Regional network operators end their trunk fibre cables in 19-inch racks, in exchanges and unheated roadside huts. Their technicians work from the front aisle, often with live circuits beside the one being changed. They need a 24-port sliding fibre patch panel: a flat box whose drawer comes forward for splicing and patching. No bare fibre may flex and no plug may be pulled when it opens. One hand at either end must be able to move it, without tools. In shallow cabinets the box must also mount further forward.

The maker is a telecom enclosure firm with moulding, machining, presses, sheet-metal work, welding and coating. Local suppliers offer castings, extrusions, plating, cable parts, fasteners and drawer hardware.

| Need | Target or limit |
|---|---|
| Volume; works cost | 4,000 a year; €85 without pigtails |
| Rack | IEC 60297, 1U: 43.65 mm high coated, 482.6 wide; M6 at 465.1 x 31.75; 450 between posts |
| Depth behind posts, trunk cables excepted | 300 mm |
| Forward mounting | at least 40 mm |
| Connections | 24 duplex SC/APC (IEC 61754-4), 48 splices in protectors 60 long, 2.4 to 3 thick |
| Fibre bend radius | at least 30 mm |
| Trunk cables, from the rear | two, 8 to 11.5 mm, central rod 2 to 4 mm, 100 N pull |
| Access | all splices in front of the box |
| Force to slide | 30 N at most |
| Open drawer's front edge | 100 N down, 250 N sideways |
| Closing speed | 0.5 m/s without harm |
| Mass | 5 kg |
| Earthing | M6 ring terminal; all case metal within 0.1 Ω, drawer in any position |
| Surroundings | IP20 when shut, -25 to +45 °C |

# The design

## What the open drawer asks

The hard case is the drawer fully out with a hand leaning on it. At 200 mm of travel, 100 N acts 202 mm ahead of the posts, which is 20 N·m. With the box mounted 50 mm forward the lever is 252 mm, or 25 N·m. The ears, guides and slides all carry this.

The second problem is fibre. Whatever moves relative to the drawer must be jacketed cable, never bare glass.

## What rides on the drawer

| Choice | Taken | Alternative, and why it loses |
|---|---|---|
| Adapters | on the drawer's front plate | fixed in the box: each pigtail flexes at every opening |
| Their direction | upright, one row at 15.5 mm pitch | two flat rows of 12: behind the plate their bodies span 11 x 34.7 + 25.8 = 407.5 mm; sheet, slides, guides, ears and screw heads add 45.6, which is over the 450 opening |
| Running gear | bought ball slides, 200 mm stroke | plain sheet guides: they jam, see below |
| Case | steel, 1.2 mm | aluminium: lighter but dearer; steel of 1.5 mm: about 5.3 kg |

Cable anchors, splices, spare fibre and adapters all ride together. At the rear, only the jacketed trunks and an earth lead follow the stroke, through two gaps in the housing's rear wall. Each gap has a hemmed lower edge.

The trays end 198 mm behind the front face. A stroke of 200 puts their rear edge 3.6 mm in front of the cover.

Plain guides would be cheaper. Even at the 300 mm depth limit, with 37 mm left behind the case for the earth lead's loop, a drawer out by 200 keeps only about 52 mm of engagement. Pulled by one knob, 201 mm off centre, at a friction of 0.2, it jams below 2 x 0.2 x 201 = 80 mm. Ball slides take the moment instead, and their detents hold the drawer out.

## Room for slides and latches

The knobs must sit outboard of the drawer's sides, so the slides cannot go on the housing's walls. Two steel angles carry them inboard. Each guide is welded to the floor and, by end tabs, to the latch tab and rear wall. The drawer runs 1 mm above the floor.

The front plate's ends lie on the latch tabs, which are the inward stop. A captive M3 screw at each end clamps the plate there. It leaves its nut after about six and a half turns, and the knob is then the handle. A tongue of each drawer side is TIG welded to the plate, so pulls and closing blows go into the sides.

## Holding glass without bending it

Each of two trays takes 24 protectors: 12 comb slots, two layers deep. Spare fibre winds outside half-round walls at a radius of 50 mm. The tightest turn is from the innermost slot to the far side of the wall: (12.75 + 48.6) / 2 = 30.7 mm.

An M20 gland holds each jacket. The cable's rod runs on into a steel post, where a screw clamps it. At 100 N and 13.55 mm above its foot, the post sees 1.4 N·m, about 15 MPa at its tapped section.

## Ninety-six thousand adapters a year

Cost is won or lost on the repeated pieces. An adapter is two like shell halves from one mould, with two like sleeve holders shut between them. The hooks that grip a plug may flex by their full 0.6 mm depth. That strains them 1.5 x 0.9 x 0.6 / 5.7² = 2.5 %, so the holder is acetal and only the shell is glass-filled.

## Materials and processes

| Piece | Material | Process | What it asks of the shape |
|---|---|---|---|
| Housing, cover | DC01, 1.2 | turret punch, brake, powder | bend reliefs, tapped collars, open hems |
| Drawer | DC01, 1.2 | the same, two TIG seams | M2 holes beside the bends drilled afterwards |
| Ear, guide | ears S420MC, guides DC01, both 2 | progressive dies, the ears' set for greater springback | one shape for left and right |
| Adapter shell | PBT-GF30 | moulded, ultrasonic weld | 0.5° draft, oversize pegs |
| Sleeve holder | acetal | moulded, one side core | hooks along the mould's pull |
| Dust cap | TPE | moulded | bead soft enough to strip |
| Splice tray | ABS | moulded | windows under tabs and nubs |
| Tray lid | clear PC | steel-rule die | flat |
| Post | 11SMnPb30 | turned, cross drilled, zinc | stock 10 mm bar |

Turret and brake suit 4,000 cases a year without large dies. The ears and guides, at 8,000 each, share one die per kind.

Bought: slides, captive screws, clinch nuts and studs, zirconia sleeves, glands, fibre clips, lugs, earth lead, knurled nuts, screws and washers.

## One earth path in every position

The rack's earth goes under an M6 screw on the housing. A 2.5 mm² lead about 0.4 m long joins the drawer's M6 screw to it: 0.0172 x 0.4 / 2.5 = 0.003 Ω. Serrated washers cut the coat at cover, ears and posts.

## Order of assembly

1. Clinch the housing's nuts, weld in the guides, coat with threads and earth face masked, and fit the slides' outer and middle rails.
2. Load each adapter with holders and sleeves, weld it and cap it.
3. Weld the drawer's front corners, clinch studs and earth nut, and coat. Then fit captive screws, drawer rails, glands, earth parts and posts.
4. Screw on the adapters from the front; stack trays and lid; stick on the clips.
5. Slide the drawer in, connect the earth lead, and fit cover and ears.

## Check against the brief

| Target | Verdict |
|---|---|
| Cost | not costed; steel, shared dies and like adapter halves serve it, but suppliers' prices and the maker's own rates must be added up against the €85 before release |
| 1U height | met: 43.1 plus four 0.07 coats, two of them where the cover rests on the rear wall and front tabs, is 43.38 at the cover, which leaves 0.27 for folds and thicker coats; a case of 43.5 would come to 43.78, and with those edges masked would leave only 0.01 |
| Rack width and holes | met: 482.6; 6.6 mm slots for M6 at 465.1 x 31.75; 441.4 over the ear screws, under 450 |
| Depth | met: 265 mm of the 300 allowed, to the earth lead's loop |
| Forward mounting | met: 50 mm, by a second set of tapped holes in the housing's sides; 40 asked |
| Connections, splices | met: 24 duplex, 48 splices |
| Bend radius | met in the trays, 30.7; to be tested for the pigtails, which have 66 mm between inner ports and trays for plugs and turn |
| Cables | sizes met: glands 7 to 13, rods 1.5 to 5; grip at 100 N to be tested |
| Access | met: trays 3.6 mm clear |
| Sliding force | to be tested with one hand at either end, with cables fitted, and out of both detents |
| 100 N down | to be tested: I estimate 140 MPa in the ears, and by lever about 175 when mounted forward; that is for a hand at the middle, and one at an end loads its ear more, at worst 2 x 175 = 350; DC01, with a yield near 200, would bend there, so the ears are of S420MC, yield 420 |
| 250 N sideways | to be tested; estimate 130 MPa in the slide rails |
| Closing at 0.5 m/s | to be tested |
| Mass | met: 4.5 kg, under 5 |
| Earthing | terminal met; 0.1 Ω to be tested at the washers |
| IP20 | met when shut, with a cable in each gland: the gap behind the drawer's rear wall is 8.8 mm, under 12.5 |
| Temperature | to be tested, above all the ABS comb fingers at -25 °C |

Some weak spots remain. A slam at 1 m/s would bend the plate's ends by an estimated 0.5 mm. Only thread friction keeps the knobs tight. Slides that lock open have their two catches on opposite sides, and shutting the drawer from full travel would take two hands; these have a hold-out detent that a push overcomes instead. The pair together, cables' drag included, has to yield within the 30 N, but a duplex plug takes 40 N to push home, so for that the drawer must be shut or held with the other hand. Whether this suits patching beside live circuits is still to be asked of the buyer. There is no return spring. The installer must leave at least 200 mm of spare trunk cable in the rack, and as much slack in the patch cords. With a 5 mm rod clamped, the post's screw passes under the cover's hem with only 0.3 mm to spare; the brief's thickest rod, 4 mm, leaves 1.3.

design.py (build123d, millimetres) builds the pieces and their assembly, and ends with product, the parts list, where each made piece names the folder of its shop programs. Its other words: bodies: what moves as one, the first standing still; joins: how the copies of a body hold; joints: a tree, each at 0 in the pose drawn; holds_by: the pair that keeps a setting, or hand, or load; stops: copies that meet at the end of a range; cables: drawn only; order: each copy with the way it comes from, and how far; show: about six seconds of the product at work; stands: false if it is held, hung or bolted down; mounted: what a wall, door or bench holds; carries: the load of its use; yearly: how many are made in a year; spec: the ratings, loads, sizes and flows of such a product; tools: tool points with their payload.

FILE: design.py
"""1U sliding fibre patch panel with 24 SC/APC duplex adapters."""
from math import radians, tan

from build123d import *


# Sheet steel
T, BEND_R = 1.2, 0.8
KNEE = T + BEND_R  # from a flange's outer face to where its bend starts
LAP = 10  # how far a flange's section runs on into the panel that carries it
COLLAR_H = {3: 1.1, 4: 1.3}  # height of a tapped collar by its thread
BITE = 0.09
LATCH_NUT_HOLE, EARTH_NUT_HOLE, SERRATED_T = 4.2, 8.7, 0.6  # clinch nuts and lock washers
PAN_HEAD = {2: (4, 1.6), 3: (5.6, 2.4), 4: (8, 3.1), 5: (9.5, 3.7), 6: (12, 4.6)}  # ISO 7045
HEM_L, HEM_R, RELIEF_W, RELIEF_L = 8, 0.6, 1.5, 2.6

# Housing
WIDTH, DEPTH, HEIGHT = 430, 230, 43.1  # 1U less four coats of paint, as the cover rests on painted edges
SIDE_X, WALL_H, MID_Z = WIDTH / 2, HEIGHT - T, HEIGHT / 2
FLOOR_Y = 2 * T + BEND_R  # floor and sides start behind the front plate and the latch tabs
TAB_X, TAB_Z = 196, (4, 34.6)  # inner edge, bottom and top of a latch tab
GAP_X = (65, 170)  # the cables follow the drawer through two gaps in the rear wall
EARTH_X, BOND_X, WASHER_T, LUG_T, LUG_L = 45, 115, 1.6, 0.8, 21.5  # M6 earth screws of housing and drawer

# Cover
COVER_Y, COVER_X = 1.6, SIDE_X - T - 0.2
COVER_FLANGE, COVER_SHALLOW, COVER_STEP_Y = 15, 8.5, 88  # the flanges are shallower over the ears' screws
COVER_L = DEPTH - COVER_Y
HEM_W = 350
COVER_SCREW_Y, COVER_SCREW_Z, COVER_HOLE = (98, 215), 34.6, 4

# Ears: 19-inch rack, 1U, IEC 60297
RACK_W, RACK_PITCH, RACK_SLOT = 482.6, (465.1, 31.75), (10, 6.6)
EAR_T, EAR_R, EAR_LEG, EAR_CORNER = 2, 1.5, 35, 2
EAR_W = RACK_W / 2 - SIDE_X
EAR_SCREW_Y, EAR_SCREW_DZ, EAR_HOLE = (10, 28), 9, 4.5
EAR_SETBACK = 50  # a second set of tapped holes lets the ears move back

# Drawer, with the front plate
DRAWER_Z = T + 1  # it hangs on its slides, clear of the floor
PLATE_X, PLATE_H, CORNER_R = 212, 36.8, 2
PLATE_FLANGE, PLATE_FLANGE_X = 7, 209.5  # the top flange passes between the cover's flanges
DRAWER_X, DRAWER_L, DRAWER_H, DRAWER_SIDE_Y, DRAWER_BACK_H = 185.5, 220, 30, 9, 36
TONGUE_Z = (3, 25)  # bottom and top of the tongue that ties each side to the front plate
GLAND_X, GLAND_HOLE = 150, 20.4  # M20 x 1.5 cable entries, EN 62444
PORTS, PORT_PITCH = 24, 15.5
WINDOW, ADAPTER_SCREWS = (9.9, 26.4), 30.7  # SC duplex cut-out with two M2 holes

# Ball slides of three rails; depths count from the cabinet rail's back
SLIDE_L, SLIDE_DEEP, SLIDE_T, STROKE, SLIDE_HOLES, SLIDE_HOLE = 200, 12.7, 1, 200, (20, 100, 180), 4.5
CABINET_RAIL, MIDDLE_RAIL, DRAWER_RAIL = (35, 0, 10.9), (28, 3.4, 11.3), (21, SLIDE_DEEP, 5.2)  # height, depth of web and of edges
BALL_D, BALL_DEEP, BALL_ROW, WAFER_HEAD = 3.2, 7.6, 88, (7.5, 1.6)
SLIDE_X, SLIDE_Y = DRAWER_X + SLIDE_DEEP, (DEPTH + T - SLIDE_L) / 2  # centred on its guide
SLIDE_SCREW_Y = [SLIDE_Y + y for y in SLIDE_HOLES]

# Guides, which carry the slides inboard of the latch tabs
GUIDE_Y, GUIDE_L = SLIDE_Y + SLIDE_L / 2, DEPTH - 3 * T - 0.4  # from the latch tab to the rear wall
GUIDE_T, GUIDE_R, GUIDE_FOOT, GUIDE_H = 2, 1.2, 14, 29
GUIDE_TAB, GUIDE_TAB_Z = 14.5, (4.5, 16)  # end tabs, which carry the drawer's load into the walls
GUIDE_COLLARS = [(y - GUIDE_Y, MID_Z - T) for y in SLIDE_SCREW_Y]

# Captive M3 thumb screws
KNOB_X, KNOB_D, KNOB_H = 201, 10.5, 8
RETAINER_HOLE, RETAINER_H, RETAINER_LIP = 5.6, 5.5, 0.7
RETAINER_D, RETAINER_LIP_D, KNOB_FLOAT = 6.8, 8.4, 0.4
KNOB_LIFT, KNOB_PITCH, KNOB_REACH = 3.5, 0.5, 4.7  # travel, thread, tip behind the plate's face

# SC duplex adapter, IEC 61754-4: each half measured from the optical plane
SHELL, SHELL_L, FLANGE_L, FLANGE_T, FLANGE_R, FLANGE_HOLE = (9.4, 25.8), 13.7, 34.7, 1.5, 1.5, 2.3
DUPLEX, PORT, KEY_W, KEY_L = 12.7, (7.45, 9.05), 2.1, 7
HOOK_ROOM, DRAFT, ROOT_R = (5.6, 11), 0.5, 0.3
PEG_AT, PEG_D, PEG_H, PEG_MELT = (2.9, 14.6), 1.4, 0.8, 0.25  # shear joints of the ultrasonic weld
BASE, BASE_T, FLOAT = (7.4, 23.7), 1.2, 0.1  # the sleeve holder floats in its seat
TUBE_D, TUBE_L, LIP_D = 4.68, 7, 2.8
HOOK_W, HOOK_T, HOOK_IN, HOOK_TIP, HOOK_CATCH, HOOK_L = 3.4, 0.9, 3.35, 2.75, 7, 9.2
HOOK_LAND, HOOK_LUGS = 0.7, 5.2  # the ramps of a plug's grip, 4.1 apart, lift a hook by its lugs
FERRULE_D, SLEEVE_D, SLEEVE_L = 2.5, 3.2, 11.4
CAP, CAP_H = (8.6, 12.3), 2.4
SKIRT_L, CAP_WALL, BEAD_L, CAP_GRIP, NAIL_GROOVE = 2.6, 1, 1.4, 0.15, 1
CHEEK_W, CHEEK_L = 4, KEY_L + 0.5

# Splice trays, for 24 protectors of 2.4 to 3 x 60 in two layers
TRAY_Y, TRAY, TRAY_H, TRAY_WALL, TRAY_CORNER = 138, (200, 120), 9, 1.8, 8
COIL_X, COIL_R = 40, 49.5
STUD_X, BOSS_D, STUD_HOLE = 45, 7, 4
COMB_SLOTS, COMB_PITCH, COMB_X = 6, 4.5, (7, 14)  # neighbouring slots have their fingers at different places
COMB_Y = 24  # two banks, so that every fibre turns inside a coil wall into the far channel on R30 or more
COMB_GAP, COMB_MOUTH, COMB_LEAN = 3.1, 2.2, 2  # between two fingers at their roots and at their nubs
FINGER_W, FINGER_T, FINGER_H, NUB_Z = 4, 1, 7, (5, 5.6)
KEEPER, KEEPER_T, KEEPER_X, KEEPER_REACH, KEEPER_ANGLE = 8, 1.5, 22, 13, 32  # tabs that keep the coiled fibre down
KEEPER_ROOT = 0.7  # how far a tab and its window run into their wall
ENTRY_Y, ENTRY_W, TIE_X, TIE_SLOT, TIE_ROOM = 47, 9, 90, (4, 2), 1.4
TRAYS, LID_T = 2, 1.5
CLIPS = [(140, 130, 0), (93, 62, 90)]  # fibre clips: x, y and turn

# Strength-member posts, on the drawer and in line with the glands
POST_Y, POST_D, POST_CHAMFER = 172, 10, 0.5
SEAT_D, SEAT_H, SEAT_HOLE = 14, 4.6, 5.5  # an emboss stiffens the floor and hides the screw's head
POST_Z = DRAWER_Z + T + SEAT_H
POST_THREAD, POST_CORE, POST_TAPPED, POST_DRILLED = 5, 4.2, 7.6, 9
POST_CROSS_D, POST_CROSS_Z = 6, 15.5  # a member of 2.1 on the hole's floor lies on the gland's axis
CLAMP_L, CLAMP_POINT, CLAMP_GAP = 10, 0.6, 0.8  # the screw bites on a member of 1.5 before its head seats
POST_H = POST_CROSS_Z - POST_CROSS_D / 2 + CLAMP_GAP + CLAMP_L

SIDES = (-1, 1)
UP = (Align.CENTER, Align.CENTER, Align.MIN)
DOWN = (Align.CENTER, Align.CENTER, Align.MAX)
PORT_X = [(i - (PORTS - 1) / 2) * PORT_PITCH for i in range(PORTS)]
TIES = [(sx * TIE_X, sy * ENTRY_Y) for sx in SIDES for sy in SIDES]
EAR_HOLES = [(y, s * EAR_SCREW_DZ) for y in EAR_SCREW_Y for s in SIDES]
EAR_COLLARS = [(y + back, MID_Z + z) for back in (0, EAR_SETBACK) for y, z in EAR_HOLES]


def facing(x, y, z, way):
    """A place whose own z points that way."""
    return Location((x, y, z), {"front": (90, 0, 0), "rear": (-90, 0, 0), -1: (0, -90, 0), 1: (0, 90, 0)}[way])


def folded(plane, outside, length, t=T, r=BEND_R):
    """Bent sheet: its outer face runs anticlockwise through the given corners."""
    with BuildPart() as sheet:
        with BuildSketch(plane):
            with BuildLine():
                FilletPolyline(outside, radius=r + t)
                offset(amount=t, side=Side.LEFT)
            make_face()
        extrude(amount=length)
    return sheet.part


def hem(width):
    """An open hem under the sheet's edge, which runs along x from the origin."""
    with BuildPart() as edge:
        with BuildSketch(Plane.YZ):
            with Locations((HEM_L, -T - HEM_R)):
                SlotOverall(2 * HEM_L, 2 * (HEM_R + T))
                SlotOverall(2 * (HEM_L - T), 2 * HEM_R, mode=Mode.SUBTRACT)
                Rectangle(HEM_L, HEM_L, align=(Align.MIN, Align.CENTER), mode=Mode.SUBTRACT)
        extrude(amount=width)
    return edge.part


def make_housing():
    gap = GAP_X[1] - GAP_X[0]
    with BuildPart() as housing:
        add(folded(Plane.XZ.offset(KNEE - DEPTH), [(0, 0), (SIDE_X, 0), (SIDE_X, WALL_H)], DEPTH - KNEE - FLOOR_Y))
        add(folded(Plane.YZ, [(DEPTH - LAP, 0), (DEPTH, 0), (DEPTH, WALL_H)], SIDE_X - KNEE))
        with Locations((GAP_X[0], DEPTH - RELIEF_L, 0)):
            Box(gap, RELIEF_L, WALL_H, align=Align.MIN, mode=Mode.SUBTRACT)
        with Locations(Location((GAP_X[0] + RELIEF_W, DEPTH, 0), (180, 0, 0))):  # the cable slides over a hem
            add(hem(gap - 2 * RELIEF_W))
        add(folded(Plane.XY.offset(TAB_Z[0]), [(TAB_X, T), (SIDE_X, T), (SIDE_X, LAP)], TAB_Z[1] - TAB_Z[0]))
        with BuildSketch(Plane.YZ.offset(SIDE_X - T)):  # M4 collars for the ear
            with Locations(EAR_COLLARS):
                Circle((4 + T) / 2)
        extrude(amount=-COLLAR_H[4])
        with BuildSketch(Plane.YZ.offset(SIDE_X)):
            with Locations(EAR_COLLARS):
                Circle(4 / 2)
            with Locations([(y, COVER_SCREW_Z) for y in COVER_SCREW_Y]):
                Circle(COVER_HOLE / 2)
        extrude(amount=-3 * T, mode=Mode.SUBTRACT)
        with Locations(facing(KNOB_X, T, MID_Z, "front")):
            Hole(LATCH_NUT_HOLE / 2, T)
        mirror(about=Plane.YZ)
        with Locations(facing(EARTH_X, DEPTH, MID_Z, "rear")):
            Hole(EARTH_NUT_HOLE / 2, T)
    return housing.part


def make_cover():
    """Origin: the middle of the top's front edge."""
    screws = [(y - COVER_Y, COVER_SCREW_Z - HEIGHT) for y in COVER_SCREW_Y]
    with BuildPart() as cover:
        add(folded(Plane.XZ.offset(KNEE - COVER_L), [(COVER_X, -COVER_FLANGE), (COVER_X, 0), (0, 0)], COVER_L - KNEE))
        with Locations((0, 0, -COVER_SHALLOW)):
            Box(COVER_X, COVER_STEP_Y, COVER_FLANGE, align=(Align.MIN, Align.MIN, Align.MAX), mode=Mode.SUBTRACT)
        Box(COVER_X - KNEE, COVER_L, T, align=(Align.MIN, Align.MIN, Align.MAX))  # its rear edge lies on the rear wall
        Box(HEM_W / 2 + RELIEF_W, RELIEF_L, T, align=(Align.MIN, Align.MIN, Align.MAX), mode=Mode.SUBTRACT)
        add(hem(HEM_W / 2))  # it stiffens the free edge and spares the fibres
        with BuildSketch(Plane.YZ.offset(COVER_X - T)):  # M3 collars
            with Locations(screws):
                Circle((3 + T) / 2)
        extrude(amount=-COLLAR_H[3])
        with Locations(Plane.YZ.offset(COVER_X)), Locations(screws):
            Hole(3 / 2, 3 * T)
        mirror(about=Plane.YZ)
    return cover.part


def make_ear():
    """Origin: the heel, at half height. Turned over, it serves the other side."""
    with BuildPart() as ear:
        add(folded(Plane.XY.offset(-HEIGHT / 2), [(0, EAR_LEG), (0, 0), (EAR_W, 0)], HEIGHT, EAR_T, EAR_R))
        fillet(ear.edges().filter_by(Axis.Y).group_by(Axis.X)[-1] + ear.edges().filter_by(Axis.X).group_by(Axis.Y)[-1], EAR_CORNER)
        with BuildSketch(Plane.XZ):
            with Locations([(RACK_PITCH[0] / 2 - SIDE_X, s * RACK_PITCH[1] / 2) for s in SIDES]):
                SlotOverall(*RACK_SLOT)
        extrude(amount=-EAR_T, mode=Mode.SUBTRACT)
        with Locations(Plane.YZ.offset(EAR_T)), Locations(EAR_HOLES):
            Hole(EAR_HOLE / 2, EAR_T)
    return ear.part


def make_guide():
    """Origin: the middle of the heel. Turned round, it serves the other side"""
    end, length = GUIDE_L / 2, GUIDE_L - 2 * (GUIDE_T + GUIDE_R)
    back, tip = -GUIDE_T, GUIDE_TAB - GUIDE_T
    with BuildPart() as guide:
        add(folded(Plane.XZ.offset(-length / 2), [(-GUIDE_FOOT, 0), (0, 0), (0, GUIDE_H)], length, GUIDE_T, GUIDE_R))
        add(folded(Plane.XY.offset(GUIDE_TAB_Z[0]), [(tip, end), (back, end), (back, -end), (tip, -end)],
                   GUIDE_TAB_Z[1] - GUIDE_TAB_Z[0], GUIDE_T, GUIDE_R))
        with Locations(Plane.YZ), Locations(GUIDE_COLLARS):  # M4 collars for the slide
            Cylinder((4 + GUIDE_T) / 2, COLLAR_H[4], align=UP)
            Cylinder(4 / 2, 3 * GUIDE_T, mode=Mode.SUBTRACT)
    return guide.part


def make_drawer():
    """Origin: the middle of the front plate's lower edge."""
    mid, side_end = MID_Z - DRAWER_Z, DRAWER_L - KNEE
    with BuildPart() as drawer:
        add(folded(Plane.YZ, [(PLATE_FLANGE, PLATE_H), (0, PLATE_H), (0, 0), (DRAWER_SIDE_Y, 0)], PLATE_X))
        with Locations((DRAWER_X - KNEE, 0, 0)):  # the plate's ends stand free of the floor
            Box(PLATE_X, DRAWER_SIDE_Y, KNEE, align=Align.MIN, mode=Mode.SUBTRACT)
        with Locations((PLATE_FLANGE_X, 0, PLATE_H - KNEE)):
            Box(PLATE_X, PLATE_FLANGE, KNEE, align=Align.MIN, mode=Mode.SUBTRACT)
        fillet(drawer.edges().filter_by(Axis.Y).group_by(Axis.X)[-1], CORNER_R)
        add(folded(Plane.XZ.offset(-side_end), [(0, 0), (DRAWER_X, 0), (DRAWER_X, DRAWER_H)], side_end - DRAWER_SIDE_Y))
        fillet(drawer.edges().filter_by(Axis.X).filter_by_position(Axis.Z, DRAWER_H - T, DRAWER_H + T), CORNER_R)
        with Locations((DRAWER_X - T, T, TONGUE_Z[0])):  # TIG welded to the plate from outside, it carries the knob and the inward stop
            Box(T, DRAWER_SIDE_Y - T, TONGUE_Z[1] - TONGUE_Z[0], align=Align.MIN)
        add(folded(Plane.YZ, [(DRAWER_L - LAP, 0), (DRAWER_L, 0), (DRAWER_L, DRAWER_BACK_H)], DRAWER_X - KNEE))
        with Locations(Plane.YZ.offset(DRAWER_X)), Locations([(y, mid) for y in SLIDE_SCREW_Y]):  # M4 collars for the slide
            Cylinder((4 + T) / 2, T + COLLAR_H[4], align=DOWN)
            Hole(4 / 2, 3 * T)
        with Locations(facing(GLAND_X, DRAWER_L, mid, "rear")):
            Hole(GLAND_HOLE / 2, T)
        for z, mode in ((T, Mode.ADD), (0, Mode.SUBTRACT)):  # the post's seat
            with Locations((GLAND_X, POST_Y, z)):
                Cone(SEAT_D / 2 + SEAT_H, SEAT_D / 2, SEAT_H, align=UP, mode=mode)
        with Locations((GLAND_X, POST_Y, T + SEAT_H)):
            Hole(SEAT_HOLE / 2, T)
        with Locations((STUD_X, TRAY_Y, T)):
            Hole(3 / 2, T)
        with BuildSketch(Plane.XZ):
            with Locations([(x, PLATE_H / 2) for x in PORT_X if x > 0]):
                Rectangle(*WINDOW)
                with GridLocations(0, ADAPTER_SCREWS, 1, 2):
                    Circle(2 / 2)
            with Locations((KNOB_X, mid)):
                Circle(RETAINER_HOLE / 2)
        extrude(amount=-T, mode=Mode.SUBTRACT)
        mirror(about=Plane.YZ)
        with Locations(facing(BOND_X, DRAWER_L, mid, "rear")):
            Hole(EARTH_NUT_HOLE / 2, T)
    return drawer.part


def shell_hollow():
    """Two SC ports with room for the hooks to open, and the seat of the sleeve holder."""
    flare = 2 * SHELL_L * tan(radians(DRAFT))  # the ports have their standard size at the mouth
    with BuildPart() as hollow:
        for w, h in (PORT, HOOK_ROOM):
            with BuildSketch():
                with GridLocations(0, DUPLEX, 1, 2):
                    RectangleRounded(w + flare, h + flare, ROOT_R + flare / 2)
            extrude(amount=SHELL_L, taper=DRAFT)
        with BuildSketch():
            RectangleRounded(PORT[0] + flare, BASE[1] + 4 * FLOAT, ROOT_R)
        extrude(amount=BASE_T + FLOAT, taper=DRAFT)
    return hollow.part


def make_adapter_shell():
    """One of two like halves, with its weld face on z = 0."""
    with BuildPart() as shell:
        with BuildSketch():
            RectangleRounded(SHELL[0], FLANGE_L, FLANGE_R)
            with GridLocations(0, ADAPTER_SCREWS, 1, 2):
                Circle(FLANGE_HOLE / 2, mode=Mode.SUBTRACT)
        extrude(amount=FLANGE_T)
        with BuildSketch(Plane.XY.offset(FLANGE_T)):
            Rectangle(*SHELL)
        extrude(amount=SHELL_L - FLANGE_T, taper=DRAFT)
        add(shell_hollow(), mode=Mode.SUBTRACT)
        with BuildSketch(Plane.YZ) as keyways:
            with Locations([(s * DUPLEX / 2, SHELL_L) for s in SIDES]):
                Trapezoid(KEY_W + 0.15, KEY_L, 89.4, rotation=180, align=(Align.CENTER, Align.MIN))
            fillet(keyways.vertices().group_by(Axis.Y)[0], 0.9)
        extrude(amount=-SHELL[0], mode=Mode.SUBTRACT)
        with Locations([(s * PEG_AT[0], PEG_AT[1]) for s in SIDES]):  # oversize pegs melt into the other half's holes
            Cylinder((PEG_D + PEG_MELT) / 2, PEG_H, align=DOWN)
        chamfer(shell.edges().group_by(Axis.Z)[0], PEG_MELT)
        with Locations([(s * PEG_AT[0], -PEG_AT[1]) for s in SIDES]):
            Cylinder(PEG_D / 2, PEG_H + PEG_MELT, align=UP, mode=Mode.SUBTRACT)
    return shell.part


def holder_bores():
    """Each bore takes half a split sleeve, and ends in a lip that keeps it in."""
    with BuildPart() as bores:
        with GridLocations(0, DUPLEX, 1, 2):
            Cylinder(SLEEVE_D / 2 + 0.05, SLEEVE_L / 2 + 0.2, align=UP)
            Cylinder(LIP_D / 2, TUBE_L, align=UP)
    return bores.part


def make_sleeve_holder():
    """Two tubes, each between the two hooks that hold an SC plug"""
    back = HOOK_IN + HOOK_T
    catch = HOOK_CATCH - FLOAT  # the plug's spring draws the holder onto its seat, and the catch to its standard place
    head = [(back, HOOK_L), (back - 0.6, HOOK_L), (HOOK_TIP, catch + HOOK_LAND)]
    hook = [(HOOK_IN, 0), (back, 0), *head, (HOOK_TIP, catch), (HOOK_IN, catch)]
    lugs = [(HOOK_IN, catch), (back, catch), *head]
    with BuildPart() as holder:
        Box(*BASE, BASE_T, align=UP)
        with GridLocations(0, DUPLEX, 1, 2):
            Cylinder(TUBE_D / 2, TUBE_L, align=UP)
        for outline, width in ((hook, HOOK_W), (lugs, HOOK_LUGS)):
            with BuildSketch(Plane.YZ):
                with Locations([(s * DUPLEX / 2, 0) for s in SIDES]):
                    Polygon(outline, align=None)
                mirror(about=Plane.YZ)
            extrude(amount=width / 2, both=True)
        fillet([e for w in holder.faces().filter_by(Axis.Z).sort_by(Axis.Z)[1].inner_wires() for e in w.edges()], ROOT_R)
        add(holder_bores(), mode=Mode.SUBTRACT)
    return holder.part


def make_dust_cap():
    """Its neck lies on the port's mouth at z = 0; a soft bead round the skirt is squeezed in it."""
    with BuildPart() as cap:
        with Locations((0, 0, NAIL_GROOVE)):
            Box(*CAP, CAP_H - NAIL_GROOVE, align=UP)
        fillet(cap.edges().group_by(Axis.Z)[-1] + cap.edges().filter_by(Axis.Z), 0.4)
        with BuildSketch():  # the neck leaves a groove for a fingernail under the head
            RectangleRounded(PORT[0], HOOK_ROOM[1], 2 * ROOT_R)
        extrude(amount=NAIL_GROOVE)
        with BuildSketch():
            RectangleRounded(*PORT, 2 * ROOT_R)
        extrude(amount=-SKIRT_L)
        with BuildSketch(Plane.XY.offset(-SKIRT_L)):
            RectangleRounded(PORT[0] + CAP_GRIP, PORT[1] + CAP_GRIP, 2 * ROOT_R + CAP_GRIP / 2)
        extrude(amount=BEAD_L)
        chamfer(cap.edges().group_by(Axis.Z)[0], ROOT_R)
        with BuildSketch(Plane.XY.offset(-SKIRT_L)) as cheeks:  # either way round, one of them shuts the port's key slot
            with GridLocations(PORT[0] - CAP_WALL, 0, 2, 1):
                Rectangle(CAP_WALL, CHEEK_W)
        extrude(amount=ROOT_R)
        extrude(cheeks.sketch, amount=SKIRT_L - CHEEK_L, taper=DRAFT)
        with BuildSketch(Plane.XY.offset(-SKIRT_L)):
            RectangleRounded(PORT[0] - 2 * CAP_WALL, PORT[1] - 2 * CAP_WALL, 2 * ROOT_R)
        extrude(amount=SKIRT_L + CAP_H - CAP_WALL, taper=1, mode=Mode.SUBTRACT)
        fillet(cap.faces().filter_by(Axis.Z).sort_by(Axis.Z)[-2].edges(), ROOT_R)
    return cap.part


def keepers():
    """The tabs, each as its place and reach; the wall that carries it lies toward +y."""
    sides = [Rot(Z=a) * Pos(s * KEEPER_X, TRAY[1] / 2 - TRAY_WALL) for a in (0, 180) for s in SIDES]
    coils = [Rot(Z=a) * Pos(COIL_X, 0) * Rot(Z=90 + s * KEEPER_ANGLE) * Pos(Y=-COIL_R - TRAY_WALL / 2) for a in (0, 180) for s in SIDES]
    return [(place, KEEPER_REACH) for place in sides] + [(place, KEEPER) for place in coils]


def comb_places():
    """Each slot has two pairs of fingers, staggered against its neighbours', so that they have room to spring."""
    return [(s * COMB_X[i % 2], bank * (COMB_Y + (i - (COMB_SLOTS - 1) / 2) * COMB_PITCH))
            for bank in SIDES for i in range(COMB_SLOTS) for s in SIDES]

def tray_windows():
    """The room under each tab, pair of nubs and saddle, open through the floor so that the mould needs no slides."""
    lean, shut_off = 2 * tan(radians(COMB_LEAN)), 2 * tan(radians(3))
    with BuildPart() as slot:
        for z, gap in ((-TRAY_WALL, COMB_GAP + lean * TRAY_WALL), (NUB_Z[0], COMB_GAP - lean * NUB_Z[0]), (NUB_Z[1], COMB_MOUTH)):
            with BuildSketch(Plane.XY.offset(TRAY_WALL + z)):
                Rectangle(FINGER_W + 2 - shut_off * z, gap)
        loft(ruled=True)
    with BuildPart() as windows:
        for place, reach in keepers():
            with BuildSketch():
                with Locations(place * Pos(Y=KEEPER_ROOT)):
                    Rectangle(KEEPER + 2, reach + 2, align=(Align.CENTER, Align.MAX))
            extrude(amount=TRAY_H - KEEPER_T, taper=3)
        with Locations(comb_places()):
            add(slot.part)
        with BuildSketch():
            with Locations(TIES):
                RectangleRounded(TIE_SLOT[0] + 1, ENTRY_W + TIE_SLOT[1] + 1, 1)
        extrude(amount=TIE_ROOM, taper=1)
        with BuildSketch():
            with Locations(TIES), GridLocations(0, ENTRY_W, 1, 2):
                SlotOverall(*TIE_SLOT)
        extrude(amount=TRAY_WALL + TIE_ROOM, taper=1)
    return windows.part


def make_splice_tray():
    """Origin: the middle of the underside"""
    floor, studs = Plane.XY.offset(TRAY_WALL), [(s * STUD_X, 0) for s in SIDES]
    with BuildPart() as tray:
        with BuildSketch():
            RectangleRounded(*TRAY, TRAY_CORNER)
        extrude(amount=TRAY_H, taper=1)
        with BuildSketch(Plane.XY.offset(TRAY_H)):
            RectangleRounded(TRAY[0] - 2 * TRAY_WALL, TRAY[1] - 2 * TRAY_WALL, TRAY_CORNER - TRAY_WALL)
        extrude(amount=TRAY_WALL - TRAY_H, taper=1, mode=Mode.SUBTRACT)
        with BuildSketch(Plane.YZ):  # an entry at each corner
            with Locations([(s * ENTRY_Y, TRAY_H) for s in SIDES]):
                Trapezoid(ENTRY_W, TRAY_H - TRAY_WALL - TIE_ROOM, 87, rotation=180, align=(Align.CENTER, Align.MIN))
        extrude(amount=TRAY[0], both=True, mode=Mode.SUBTRACT)
        with BuildSketch(floor):  # the spare fibre is wound round two half circles, and leaves them on the tangent
            with BuildLine(mode=Mode.PRIVATE):
                coil = CenterArc((COIL_X, 0), COIL_R, -90, 180)
            SlotArc(coil, TRAY_WALL)
            mirror(about=Plane.YZ)
        extrude(amount=TRAY_H - TRAY_WALL, taper=1)
        with BuildSketch(floor):  # the comb: blocks that the windows part into two fingers each
            with Locations(comb_places()):
                Rectangle(FINGER_W, COMB_GAP + 2 * FINGER_T)
        extrude(amount=FINGER_H, taper=COMB_LEAN)
        with Locations(studs):
            Cone(BOSS_D / 2 + 0.2, BOSS_D / 2, TRAY_H, align=UP)
        fillet(tray.faces().filter_by(Axis.Z).sort_by(Axis.Z)[1].edges(), TRAY_WALL / 4)
        with Locations(studs):
            Cone(STUD_HOLE / 2, STUD_HOLE / 2 + 0.1, TRAY_H, align=UP, mode=Mode.SUBTRACT)
        with BuildSketch(Plane.YZ):  # the lead-in over the nubs
            with Locations([(y, TRAY_WALL + FINGER_H) for x, y in comb_places() if x > 0]):
                Polygon([(s * w / 2, z) for s, w, z in ((-1, COMB_GAP, 0), (-1, COMB_MOUTH, NUB_Z[1] - FINGER_H),
                                                        (1, COMB_MOUTH, NUB_Z[1] - FINGER_H), (1, COMB_GAP, 0))], align=None)
        extrude(amount=COMB_X[1] + FINGER_W, both=True, mode=Mode.SUBTRACT)
        with BuildSketch(floor):  # raised saddles, under which the tubes' ties pass
            with Locations(TIES):
                RectangleRounded(TIE_SLOT[0] + 2 * TRAY_WALL, ENTRY_W + TIE_SLOT[1] + 2 * TRAY_WALL, TRAY_WALL)
        extrude(amount=TIE_ROOM, taper=1)
        with BuildSketch(Plane.XY.offset(TRAY_H)):
            for place, reach in keepers():
                with Locations(place * Pos(Y=KEEPER_ROOT)):
                    Rectangle(KEEPER, reach + KEEPER_ROOT, align=(Align.CENTER, Align.MAX))
        extrude(amount=-KEEPER_T)
        add(tray_windows(), mode=Mode.SUBTRACT)
    return tray.part


def make_tray_lid():
    with BuildPart() as lid:
        with BuildSketch():
            RectangleRounded(*TRAY, TRAY_CORNER)
            with GridLocations(2 * STUD_X, 0, 2, 1):
                Circle(STUD_HOLE / 2, mode=Mode.SUBTRACT)
        extrude(amount=LID_T)
    return lid.part


def make_post():
    """Screwed down from below; the top screw presses the cable's strength member on the solid floor of the cross hole"""
    mouth = POST_THREAD / 2 + POST_CHAMFER
    with BuildPart() as post:
        Cylinder(POST_D / 2, POST_H, align=UP)
        chamfer(post.edges().filter_by(GeomType.CIRCLE), POST_CHAMFER)
        with Locations((0, 0, POST_H)):
            CounterSinkHole(POST_THREAD / 2, mouth, POST_H - POST_CROSS_Z, 90)
        with Locations(Rot(X=180)):
            CounterSinkHole(POST_THREAD / 2, mouth, POST_TAPPED, 90)
            Hole(POST_CORE / 2, POST_DRILLED)
        with Locations((0, 0, POST_CROSS_Z)):
            Cylinder(POST_CROSS_D / 2, POST_D, rotation=(90, 0, 0), mode=Mode.SUBTRACT)
    return post.part


# Bought pieces

def cross_recess(size):
    with BuildPart() as recess:
        Box(size, size / 4, size / 2, align=DOWN)
        Box(size / 4, size, size / 2, align=DOWN)
        Cone(size / 6, size / 2, size / 2, align=DOWN, mode=Mode.INTERSECT)
    return recess.part


def make_pan_screw(d, length, head=None, point=0):
    head_d, head_h = head or PAN_HEAD[d]
    with BuildPart() as screw:
        Cylinder(head_d / 2, head_h, align=UP)
        fillet(screw.edges().sort_by(Axis.Z)[-1], head_h / 2)
        Cylinder(d / 2, length, align=DOWN)
        if point:
            chamfer(screw.edges().sort_by(Axis.Z)[0], point)
        with Locations((0, 0, head_h)):
            add(cross_recess(d), mode=Mode.SUBTRACT)
    return screw.part


def make_ring(bore, *steps):
    """A plain round piece from its steps (diameter, from z, to z): studs, nuts, washers."""
    with BuildPart() as ring:
        for d, z0, z1 in steps:
            with Locations((0, 0, z0)):
                Cylinder(d / 2, z1 - z0, align=UP)
        if bore:
            Hole(bore / 2)
    return ring.part


def make_retainer():
    """Its shank is clinched in the front plate, and its lip keeps the knob"""
    return make_ring(3 + 2 * KNOB_FLOAT, (RETAINER_HOLE + BITE, -T, 0), (RETAINER_D, 0, RETAINER_H),
                     (RETAINER_LIP_D, RETAINER_H - RETAINER_LIP, RETAINER_H))


def make_thumb_screw():
    """The knob bears on top of its retainer, and its rim is rolled in under the retainer's lip."""
    rim = RETAINER_H - RETAINER_LIP - KNOB_LIFT
    with BuildPart() as screw:
        add(make_ring(0, (KNOB_D, 0.5, KNOB_H)))
        fillet(screw.edges().sort_by(Axis.Z)[-1], 1)
        add(make_ring(0, (RETAINER_D + 2 * KNOB_FLOAT, 0, rim), (RETAINER_LIP_D + 2 * KNOB_FLOAT, rim, RETAINER_H)), mode=Mode.SUBTRACT)
        add(make_ring(0, (3, -KNOB_REACH, RETAINER_H)))
        chamfer(screw.edges().sort_by(Axis.Z)[0], 0.5)  # the point finds the nut
        with Locations((0, 0, KNOB_H)):
            add(cross_recess(4.5), mode=Mode.SUBTRACT)
    return screw.part


def slide_rail(height, web, edge, hole):
    """One channel of a slide, along y, with the cabinet rail's back on x = 0"""
    inward = SLIDE_T if edge > web else -SLIDE_T
    with BuildPart() as rail:
        with Locations((-(web + edge) / 2, SLIDE_L / 2, 0)):
            Box(abs(edge - web), SLIDE_L, height)
            fillet(rail.edges().filter_by(Axis.Y).group_by(Axis.X)[-1 if edge > web else 0], SLIDE_T)
            with Locations((-inward, 0, 0)):
                Box(abs(edge - web), SLIDE_L, height - 2 * SLIDE_T, mode=Mode.SUBTRACT)
        with Locations(Plane.YZ), Locations([(y, 0) for y in SLIDE_HOLES]):
            Hole(hole / 2)
    return rail.part


def ball_rows(rail, y, length, play=0):
    with BuildPart() as rows:
        with Locations([(-BALL_DEEP, y, s * (rail[0] + MIDDLE_RAIL[0] - 2 * SLIDE_T) / 4) for s in SIDES]):
            Cylinder(BALL_D / 2 + play, length, rotation=(90, 0, 0))
    return rows.part


def make_outer_rail(rail):
    with BuildPart() as outer:
        add(slide_rail(*rail, SLIDE_HOLE))
        add(ball_rows(rail, SLIDE_L / 2, SLIDE_L, 0.05), mode=Mode.SUBTRACT)
    return outer.part


def make_middle_rail():
    """Its holes let the cabinet rail's screws through."""
    with BuildPart() as middle:
        add(slide_rail(*MIDDLE_RAIL, 10))
        add([ball_rows(CABINET_RAIL, 3 * SLIDE_L / 4, BALL_ROW), ball_rows(DRAWER_RAIL, SLIDE_L / 4, BALL_ROW)])
    return middle.part


def make_earth_lug():
    with BuildPart() as lug:  # ring, neck and crimped barrel
        Cylinder(12 / 2, LUG_T, align=UP)
        Box(LUG_L, 3.4, LUG_T, align=(Align.MAX, Align.CENTER, Align.MIN))
        with Locations(Plane.YZ.offset(-LUG_L)), Locations((0, 2)):
            Cylinder(4.9 / 2, 10.5, align=UP)
        Hole(6.4 / 2)
    return lug.part


def make_split_sleeve():
    with BuildPart() as sleeve:
        Cylinder(SLEEVE_D / 2, SLEEVE_L)
        Hole(FERRULE_D / 2)
        Box(SLEEVE_D, 0.4, SLEEVE_L, align=(Align.MIN, Align.CENTER, Align.CENTER), mode=Mode.SUBTRACT)
    return sleeve.part


def make_fibre_clip():
    with BuildPart() as clip:  # pad, loop and the two balls that twist shut
        Box(19, 19, 2, align=UP)
        with Locations((0, 0, 10.5)):
            Torus(9, 1.1, rotation=(90, 0, 0))
        with Locations((-2.4, 0, 21), (2.4, 0, 21)):
            Sphere(2.2)
    return clip.part


def hexagon(across, z0, z1):
    with BuildPart() as prism:
        with BuildSketch(Plane.XY.offset(z0)):
            RegularPolygon(across / 2, 6, major_radius=False)
        extrude(amount=z1 - z0)
    return prism.part


def make_gland():
    with BuildPart() as gland:
        add(make_ring(0, (20, -8, 0), (24, 0, 27)))
        fillet(gland.edges().sort_by(Axis.Z)[-1], 4.5)
        add([hexagon(25, 1, 6.5), hexagon(25, 7.5, 17)])
        Hole(13 / 2)
    return gland.part


def make_gland_nut():
    with BuildPart() as nut:
        add(hexagon(26, 0, 6))
        Hole(20 / 2)
    return nut.part


if __name__ == "__main__":
    ear, guide, post, tray, clip = make_ear(), make_guide(), make_post(), make_splice_tray(), make_fibre_clip()
    shell, holder, sleeve, cap = make_adapter_shell(), make_sleeve_holder(), make_split_sleeve(), make_dust_cap()
    m2, m3, m4, m6 = make_pan_screw(2, 5), make_pan_screw(3, 6), make_pan_screw(4, 6), make_pan_screw(6, 10)
    post_screw, clamp_screw, slide_screw = make_pan_screw(5, 8), make_pan_screw(5, CLAMP_L, point=CLAMP_POINT), make_pan_screw(4, 4, WAFER_HEAD)
    serrated = {d: make_ring(bore, (outside, 0, SERRATED_T)) for d, bore, outside in ((3, 3.2, 6), (4, 4.3, 8), (5, 5.3, 10), (6, 6.4, 11))}
    retainer, thumb_screw, latch_nut = make_retainer(), make_thumb_screw(), make_ring(3, (LATCH_NUT_HOLE, -0.9, 0), (6.3, 0, 1.5))
    cabinet_rail, middle_rail, drawer_rail = make_outer_rail(CABINET_RAIL), make_middle_rail(), make_outer_rail(DRAWER_RAIL)
    tray_stud, tray_nut = make_ring(0, (3, 0, 25)), make_ring(3, (6, 0, 3.9), (12, 3.9, 6.9))
    gland, gland_nut, earth_lug = make_gland(), make_gland_nut(), make_earth_lug()
    earth_nut, earth_washer = make_ring(6, (EARTH_NUT_HOLE, -0.9, 0), (11, 0, 4)), make_ring(6.4, (12, 0, WASHER_T))
    adapters = [facing(x, -FLANGE_T, DRAWER_Z + PLATE_H / 2, "front") for x in PORT_X]
    halves = [place * Rot(X=a) for place in adapters for a in (180, 0)]
    slides = [Location((s * SLIDE_X, SLIDE_Y, MID_Z), (0, 90 - 90 * s, 0)) for s in SIDES]
    cover_seats = [facing(s * SIDE_X, y, COVER_SCREW_Z, s) for s in SIDES for y in COVER_SCREW_Y]
    ear_seats = [facing(s * (SIDE_X + EAR_T), y, MID_Z + z, s) for s in SIDES for y, z in EAR_HOLES]
    post_seats = [Location((s * GLAND_X, POST_Y, POST_Z - T), (180, 0, 0)) for s in SIDES]
    earth_seats = [facing(EARTH_X, DEPTH, MID_Z, "rear"), facing(BOND_X, DRAWER_L, MID_Z, "rear")]
    tray_z = DRAWER_Z + T

    assembly = Compound(children=[
        Location((0, 0, 0)) * make_housing(),  # Housing-1
        Location((0, COVER_Y, HEIGHT)) * make_cover(),  # Cover-1
        *[Location((s * SIDE_X, 0, MID_Z), (0, 90 - 90 * s, 0)) * ear for s in SIDES],  # Ear
        *[Location((s * (SLIDE_X + GUIDE_T), GUIDE_Y, T), (0, 0, 90 - 90 * s)) * guide for s in SIDES],  # Guide
        *[place * cabinet_rail for place in slides],  # Cabinet rail
        *[place * middle_rail for place in slides],  # Middle rail
        *[place * drawer_rail for place in slides],  # Drawer rail
        *[facing(s * (SLIDE_X - SLIDE_T), y, MID_Z, -s) * slide_screw for s in SIDES for y in SLIDE_SCREW_Y],  # Guide screw
        *[facing(s * (DRAWER_X + SLIDE_T), y, MID_Z, s) * slide_screw for s in SIDES for y in SLIDE_SCREW_Y],  # Drawer screw
        Location((0, 0, DRAWER_Z)) * make_drawer(),  # Drawer-1
        *[place * shell for place in halves],  # Adapter shell
        *[place * holder for place in halves],  # Sleeve holder
        *[place * Pos(Y=s * DUPLEX / 2) * sleeve for place in adapters for s in SIDES],  # Split sleeve
        *[place * Pos(0, s * DUPLEX / 2, SHELL_L) * cap for place in halves for s in SIDES],  # Dust cap
        *[place * Pos(0, s * ADAPTER_SCREWS / 2, FLANGE_T) * m2 for place in adapters for s in SIDES],  # Adapter screw
        *[facing(s * KNOB_X, 0, MID_Z, "front") * retainer for s in SIDES],  # Screw retainer
        *[facing(s * KNOB_X, 0, MID_Z, "front") * thumb_screw for s in SIDES],  # Thumb screw
        *[facing(s * KNOB_X, 2 * T, MID_Z, "rear") * latch_nut for s in SIDES],  # Latch nut
        *[place * serrated[3] for place in cover_seats],  # Cover washer
        *[place * Pos(Z=SERRATED_T) * m3 for place in cover_seats],  # Cover screw
        *[place * serrated[4] for place in ear_seats],  # Ear washer
        *[place * Pos(Z=SERRATED_T) * m4 for place in ear_seats],  # Ear screw
        *[Location((s * STUD_X, TRAY_Y, DRAWER_Z)) * tray_stud for s in SIDES],  # Tray stud
        *[Location((0, TRAY_Y, tray_z + i * TRAY_H)) * tray for i in range(TRAYS)],  # Splice tray
        Location((0, TRAY_Y, tray_z + TRAYS * TRAY_H)) * make_tray_lid(),  # Tray lid-1
        *[Location((s * STUD_X, TRAY_Y, tray_z + TRAYS * TRAY_H + LID_T)) * tray_nut for s in SIDES],  # Tray nut
        *[Location((s * x, y, tray_z), (0, 0, turn)) * clip for s in SIDES for x, y, turn in CLIPS],  # Fibre clip
        *[Location((s * GLAND_X, POST_Y, POST_Z)) * post for s in SIDES],  # Post
        *[place * serrated[5] for place in post_seats],  # Post washer
        *[place * Pos(Z=SERRATED_T) * post_screw for place in post_seats],  # Post screw
        *[Location((s * GLAND_X, POST_Y, POST_Z + POST_H)) * clamp_screw for s in SIDES],  # Clamp screw
        *[facing(s * GLAND_X, DRAWER_L, MID_Z, "rear") * gland for s in SIDES],  # Cable gland
        *[facing(s * GLAND_X, DRAWER_L - T, MID_Z, "front") * gland_nut for s in SIDES],  # Gland nut
        *[place * Pos(Z=-T) * Rot(X=180) * earth_nut for place in earth_seats],  # Earth nut
        *[place * serrated[6] for place in earth_seats],  # Earth lock washer
        *[place * Pos(Z=SERRATED_T) * earth_lug for place in earth_seats],  # Earth lug
        *[place * Pos(Z=SERRATED_T + LUG_T) * earth_washer for place in earth_seats],  # Earth washer
        *[place * Pos(Z=SERRATED_T + LUG_T + WASHER_T) * m6 for place in earth_seats],  # Earth screw
    ])


def copies(name, last, first=1):
    return [f"{name}-{i}" for i in range(first, last + 1)]


def put(names, way, travel):
    return {"put": names, "from": way, "travel": travel}


def both_sides(name, each, travel):
    """The left copies go on from the left, the right ones from the right."""
    return [put(copies(name, each), LEFT, travel), put(copies(name, 2 * each, each + 1), RIGHT, travel)]


def adapter(i):
    """Adapter i is loaded, welded and capped on the bench."""
    rear, front = 2 * i - 1, 2 * i
    return {"group": f"adapter {i}", "steps": [
        {"put": [f"Adapter shell-{rear}"]}, put([f"Sleeve holder-{rear}"], FRONT, 15),
        put(copies("Split sleeve", front, rear), FRONT, 10), put([f"Sleeve holder-{front}"], FRONT, 10),
        put([f"Adapter shell-{front}"], FRONT, 15),
        put(copies("Dust cap", 2 * rear, 2 * rear - 1), REAR, 10), put(copies("Dust cap", 2 * front, 2 * front - 1), FRONT, 10)]}


def earth_point(i):
    return [put([f"{name}-{i}"], REAR, 14) for name in ("Earth lock washer", "Earth lug", "Earth washer", "Earth screw")]


def stage(moves, on, side, after):
    return {"name": moves, "type": "slide", "on": on, "moves": moves, "at": [side * (SLIDE_X - BALL_DEEP), SLIDE_Y, MID_Z],
            "axis": FRONT, "range": [0, STROKE / 2], "after": after}


def steel(folder):
    return {"folder": folder, "material": "steel DC01", "finish": "#1f2a35 paint"}


def zinc(name, grams, **more):
    return {"bought": name, "material": "steel", "finish": "zinc steel", "grams": grams, **more}


def thread(d, pitch, start, end, male=False):
    return {"male": male, "d": d, "pitch": pitch, "from": start, "to": end}


LEFT, RIGHT, FRONT, REAR, ABOVE, BELOW = [-1, 0, 0], [1, 0, 0], [0, -1, 0], [0, 1, 0], [0, 0, 1], [0, 0, -1]
UNDONE = 360 * KNOB_LIFT / KNOB_PITCH
CAPTIVE = "self-clinching captive panel screw M3, knob 10.5 with cross recess, float 0.4"
GLAND = "cable gland M20 x 1.5, cable 7 to 13 mm, nylon, IP68"
SLIDE = "ball-bearing drawer slide 35 x 200, full extension, with push-through hold-out detent and finger release, 25 kg"
SLIDE_SCREW = zinc("wafer-head screw M4 x 4, head 7.5 x 1.6", 0.8, threads=[thread(4, 0.7, [0, 0, 0], [0, 0, -4], male=True)])
SERRATED = "serrated lock washer M{}, DIN 6798 A"  # their teeth cut through the paint, and bond each piece to the housing
UNLATCHED, STAGES = {"left screw": UNDONE, "right screw": UNDONE}, ("left rail", "right rail", "drawer")
WIRE_Y, LOOP = SERRATED_T + 2, 35  # from a rear wall to the bonding lead at its lug, and at the far side of its loop

product = {
    "name": "1U sliding fibre patch panel, 24 SC/APC duplex adapters",
    "yearly": 4000,
    "pieces": {
        "Housing": steel("housing"),
        "Cover": steel("cover"),
        "Ear": steel("ear") | {"material": "steel S420MC"},  # a hand on one end of the open drawer would bend DC01
        "Guide": steel("guide"),
        "Drawer": steel("drawer"),
        "Adapter shell": {"folder": "adapter_shell", "material": "PBT-GF30", "finish": "#6fc23c plastic"},
        "Sleeve holder": {"folder": "sleeve_holder", "material": "acetal (POM)", "finish": "#6fc23c plastic"},
        "Dust cap": {"folder": "dust_cap", "material": "TPE", "finish": "#232e33 plastic"},
        "Splice tray": {"folder": "splice_tray", "material": "ABS", "finish": "white plastic"},
        "Tray lid": {"folder": "tray_lid", "material": "PC", "finish": "clear"},
        "Post": {"folder": "post", "material": "free-cutting steel 11SMnPb30", "finish": "zinc steel"},
        "Split sleeve": {"bought": "zirconia split sleeve for 2.5 mm ferrules, 3.2 x 11.4", "material": "ceramic", "finish": "white", "grams": 0.2},
        "Screw retainer": zinc(CAPTIVE, 1),
        "Thumb screw": {"bought": CAPTIVE, "material": "steel", "finish": "aluminium", "grams": 3,  # an aluminium knob on a steel screw
                        "threads": [thread(3, KNOB_PITCH, [0, 0, 0], [0, 0, -KNOB_REACH], male=True)]},
        "Latch nut": {"bought": "CLINCH M3"},
        "Adapter screw": {"bought": "ISO7045 M2x5"},
        "Cabinet rail": zinc(SLIDE, 74),
        "Middle rail": zinc(SLIDE, 70),
        "Drawer rail": zinc(SLIDE, 56),
        "Guide screw": SLIDE_SCREW,
        "Drawer screw": SLIDE_SCREW,
        "Cover washer": zinc(SERRATED.format(3), 0.1),
        "Cover screw": {"bought": "ISO7045 M3x6", "finish": "blackened steel"},
        "Ear washer": zinc(SERRATED.format(4), 0.2),
        "Ear screw": {"bought": "ISO7045 M4x6", "finish": "blackened steel"},
        "Tray stud": {"bought": "STUD M3x25"},
        "Tray nut": {"bought": "DIN466 M3"},
        "Fibre clip": {"bought": "twist-lock cable clip 16 mm on a self-adhesive pad, nylon", "material": "pa6", "finish": "white plastic", "grams": 1.2},
        "Post washer": zinc(SERRATED.format(5), 0.3),
        "Post screw": {"bought": "ISO7045 M5x8"},
        "Clamp screw": {"bought": "ISO7045 M5x10"},
        "Cable gland": {"bought": GLAND, "material": "pa6", "finish": "black plastic", "grams": 12.8,
                        "threads": [thread(20, 1.5, [0, 0, 0], [0, 0, -8], male=True)]},
        "Gland nut": {"bought": "locknut M20 x 1.5, nylon", "material": "pa6", "finish": "black plastic", "grams": 2,
                      "threads": [thread(20, 1.5, [0, 0, 0], [0, 0, 6])]},
        "Earth nut": {"bought": "CLINCH M6"},
        "Earth lock washer": zinc(SERRATED.format(6), 0.4),
        "Earth lug": {"bought": "crimp ring terminal M6, 1.5-2.5 mm2", "material": "copper, tinned", "finish": "tin", "grams": 1.1},
        "Earth washer": {"bought": "ISO7089 M6"},
        "Earth screw": {"bought": "ISO7045 M6x10"},
    },

    "bodies": {
        "frame": ["Housing-1"],
        "left rail": ["Middle rail-1"],
        "right rail": ["Middle rail-2"],
        "drawer": [copy for name, count in {
            "Drawer": 1, "Adapter shell": 2 * PORTS, "Sleeve holder": 2 * PORTS, "Split sleeve": 2 * PORTS, "Dust cap": 4 * PORTS,
            "Adapter screw": 2 * PORTS, "Screw retainer": 2, "Drawer rail": 2, "Drawer screw": 6, "Tray stud": 2, "Splice tray": TRAYS,
            "Tray lid": 1, "Tray nut": 2, "Fibre clip": 4, "Post": 2, "Post washer": 2, "Post screw": 2, "Clamp screw": 2,
            "Cable gland": 2, "Gland nut": 2}.items() for copy in copies(name, count)]
        + [f"Earth {name}-2" for name in ("nut", "lock washer", "lug", "washer", "screw")],
        "left knob": ["Thumb screw-1"],
        "right knob": ["Thumb screw-2"],
    },
    "joins": [
        *[[guide, "Housing-1", "weld"] for guide in copies("Guide", 2)],  # spot welds along the foot and in both end tabs
        # Nuts, retainers and studs are self-clinching: they hold by form, not by a tight fit
        *[[insert, "Housing-1", "press"] for insert in copies("Latch nut", 2) + ["Earth nut-1"]],
        *[[insert, "Drawer-1", "press"] for insert in copies("Screw retainer", 2) + copies("Tray stud", 2) + ["Earth nut-2"]],
        *[[clip, "Drawer-1", "glue"] for clip in copies("Fibre clip", 4)],  # their own adhesive pads
        *[[*copies("Adapter shell", 2 * i, 2 * i - 1), "weld"] for i in range(1, PORTS + 1)],  # ultrasonic
        *[[f"Dust cap-{i}", f"Adapter shell-{(i + 1) // 2}", "press"] for i in range(1, 4 * PORTS + 1)],  # a push fit, pulled off by hand
    ],
    "joints": [
        # Each stage of the slides gives half the stroke. Both screws hold the drawer shut, and the slides' detents hold it out
        stage("left rail", "frame", -1, UNLATCHED),
        stage("drawer", "left rail", -1, UNLATCHED) | {"holds_by": ["Drawer-1", "Housing-1"]},  # the screws press the plate on the latch tabs
        stage("right rail", "frame", 1, UNLATCHED | {"drawer": STROKE / 2}),
        # Each screw is captive in the drawer, but runs in the frame's latch nut, and is loose once it has left it
        *[{"name": f"{side} screw", "type": "screw", "on": "drawer", "moves": f"{side} knob", "at": [s * KNOB_X, 0, MID_Z],
           "axis": FRONT, "pitch": KNOB_PITCH, "range": [0, UNDONE]} for side, s in zip(("left", "right"), SIDES)],
    ],
    "stops": [{"joint": "drawer", "at": 0, "between": ["Drawer-1", "Housing-1"]}],
    # The bonding lead, 2.5 mm2, loops behind the housing and follows the drawer through a gap, as the trunk cables do
    "cables": [{"d": 3.6, "finish": "green plastic", "through": [
        ["drawer", [BOND_X - LUG_L, DRAWER_L + WIRE_Y, MID_Z], LEFT], ["frame", [GAP_X[0] + 15, DEPTH + 10, MID_Z], REAR],
        ["frame", [EARTH_X, DEPTH + LOOP, MID_Z], LEFT], ["frame", [-BOND_X + LOOP / 2, DEPTH + LOOP, MID_Z], LEFT],
        ["frame", [-BOND_X + LOOP / 2, DEPTH + WIRE_Y, MID_Z], RIGHT], ["frame", [EARTH_X - LUG_L, DEPTH + WIRE_Y, MID_Z], RIGHT]]}],
    "order": [
        {"put": ["Housing-1"]},
        put(copies("Latch nut", 2), REAR, 5),
        put(["Earth nut-1"], FRONT, 5),
        # The guides go in under the latch nuts; then the housing is coated, with its threads and earth face masked
        *[{"put": [guide], "path": [[-16 * s, 0, 0], [0, 0, 50]]} for guide, s in zip(copies("Guide", 2), SIDES)],
        put(["Cabinet rail-1", "Middle rail-1"], RIGHT, 20),
        put(["Cabinet rail-2", "Middle rail-2"], LEFT, 20),
        put(copies("Guide screw", 3), RIGHT, 20),
        put(copies("Guide screw", 6, 4), LEFT, 20),
        *[adapter(i) for i in range(1, PORTS + 1)],
        {"group": "loaded drawer", "steps": [
            {"put": ["Drawer-1"]},  # its front corners are welded before anything is clinched in
            put(copies("Tray stud", 2), BELOW, 32),
            put(["Earth nut-2"], FRONT, 5),  # the drawer is coated after this step, with threads, earth face and the retainers' seats masked
            *[put([f"Screw retainer-{i}", f"Thumb screw-{i}"], FRONT, 10) for i in (1, 2)],
            *both_sides("Drawer rail", 1, 30),
            *both_sides("Drawer screw", 3, 30),
            put(copies("Cable gland", 2), REAR, 12),
            put(copies("Gland nut", 2), FRONT, 10),
            *earth_point(2),
            put(copies("Post", 2), ABOVE, 45),
            put(copies("Post washer", 2), BELOW, 8),
            put(copies("Post screw", 2), BELOW, 16),
            put(copies("Clamp screw", 2), ABOVE, 25),
            *[put([f"@adapter {i}"], FRONT, 20) for i in range(1, PORTS + 1)],
            put(copies("Adapter screw", 2 * PORTS), FRONT, 25),
            *[put([tray], ABOVE, 40) for tray in copies("Splice tray", TRAYS)],
            put(["Tray lid-1"], ABOVE, 20),
            put(copies("Tray nut", 2), ABOVE, 15),
            put(copies("Fibre clip", 4), ABOVE, 40)]},
        put(["@loaded drawer"], FRONT, DRAWER_L + 40),
        *earth_point(1),
        put(["Cover-1"], ABOVE, 20),
        *both_sides("Cover washer", 2, 10),
        *both_sides("Cover screw", 2, 10),
        *both_sides("Ear", 1, 10),
        *both_sides("Ear washer", 4, 10),
        *both_sides("Ear screw", 4, 10),
    ],
    "show": [
        {"move": UNLATCHED, "seconds": 1.2},
        {"move": {joint: STROKE / 2 for joint in STAGES}, "seconds": 2},
        {"move": {joint: 0 for joint in STAGES}, "seconds": 2},
        {"move": {"left screw": 0, "right screw": 0}, "seconds": 1.2},
    ],
    "stands": False,
    "mounted": ["Ear-1", "Ear-2"],
    "carries": [{"on": ["Drawer-1"], "newtons": 100}],  # a hand that leans on the open drawer
    "spec": {
        "size": [RACK_W, None, HEIGHT],
        "grams": 4500,
        "ip": 20,
        "mates": [["Ear-1", "rack 19 1U"], ["Adapter shell-2", "SC adapter"]],
        "loads": [{"on": f"Adapter shell-{PORTS}", "newtons": 40, "way": REAR},  # a duplex plug pushed home
                  {"on": "Post-1", "newtons": 100, "way": REAR, "at": [-GLAND_X, POST_Y, MID_Z]},  # a pull on the cable
                  {"on": "Drawer-1", "newtons": 250, "way": RIGHT, "at": [-DRAWER_X, LAP, DRAWER_Z]}],  # a shove from the side
        # Both screws release the drawer, which is served at its stops; the slides' finger catches let it come right out
        "swap": {"pull": FRONT, "grip": "Thumb screw-1", "release": "left screw", "tools": False, "undo": copies("Thumb screw", 2)},
    },
}
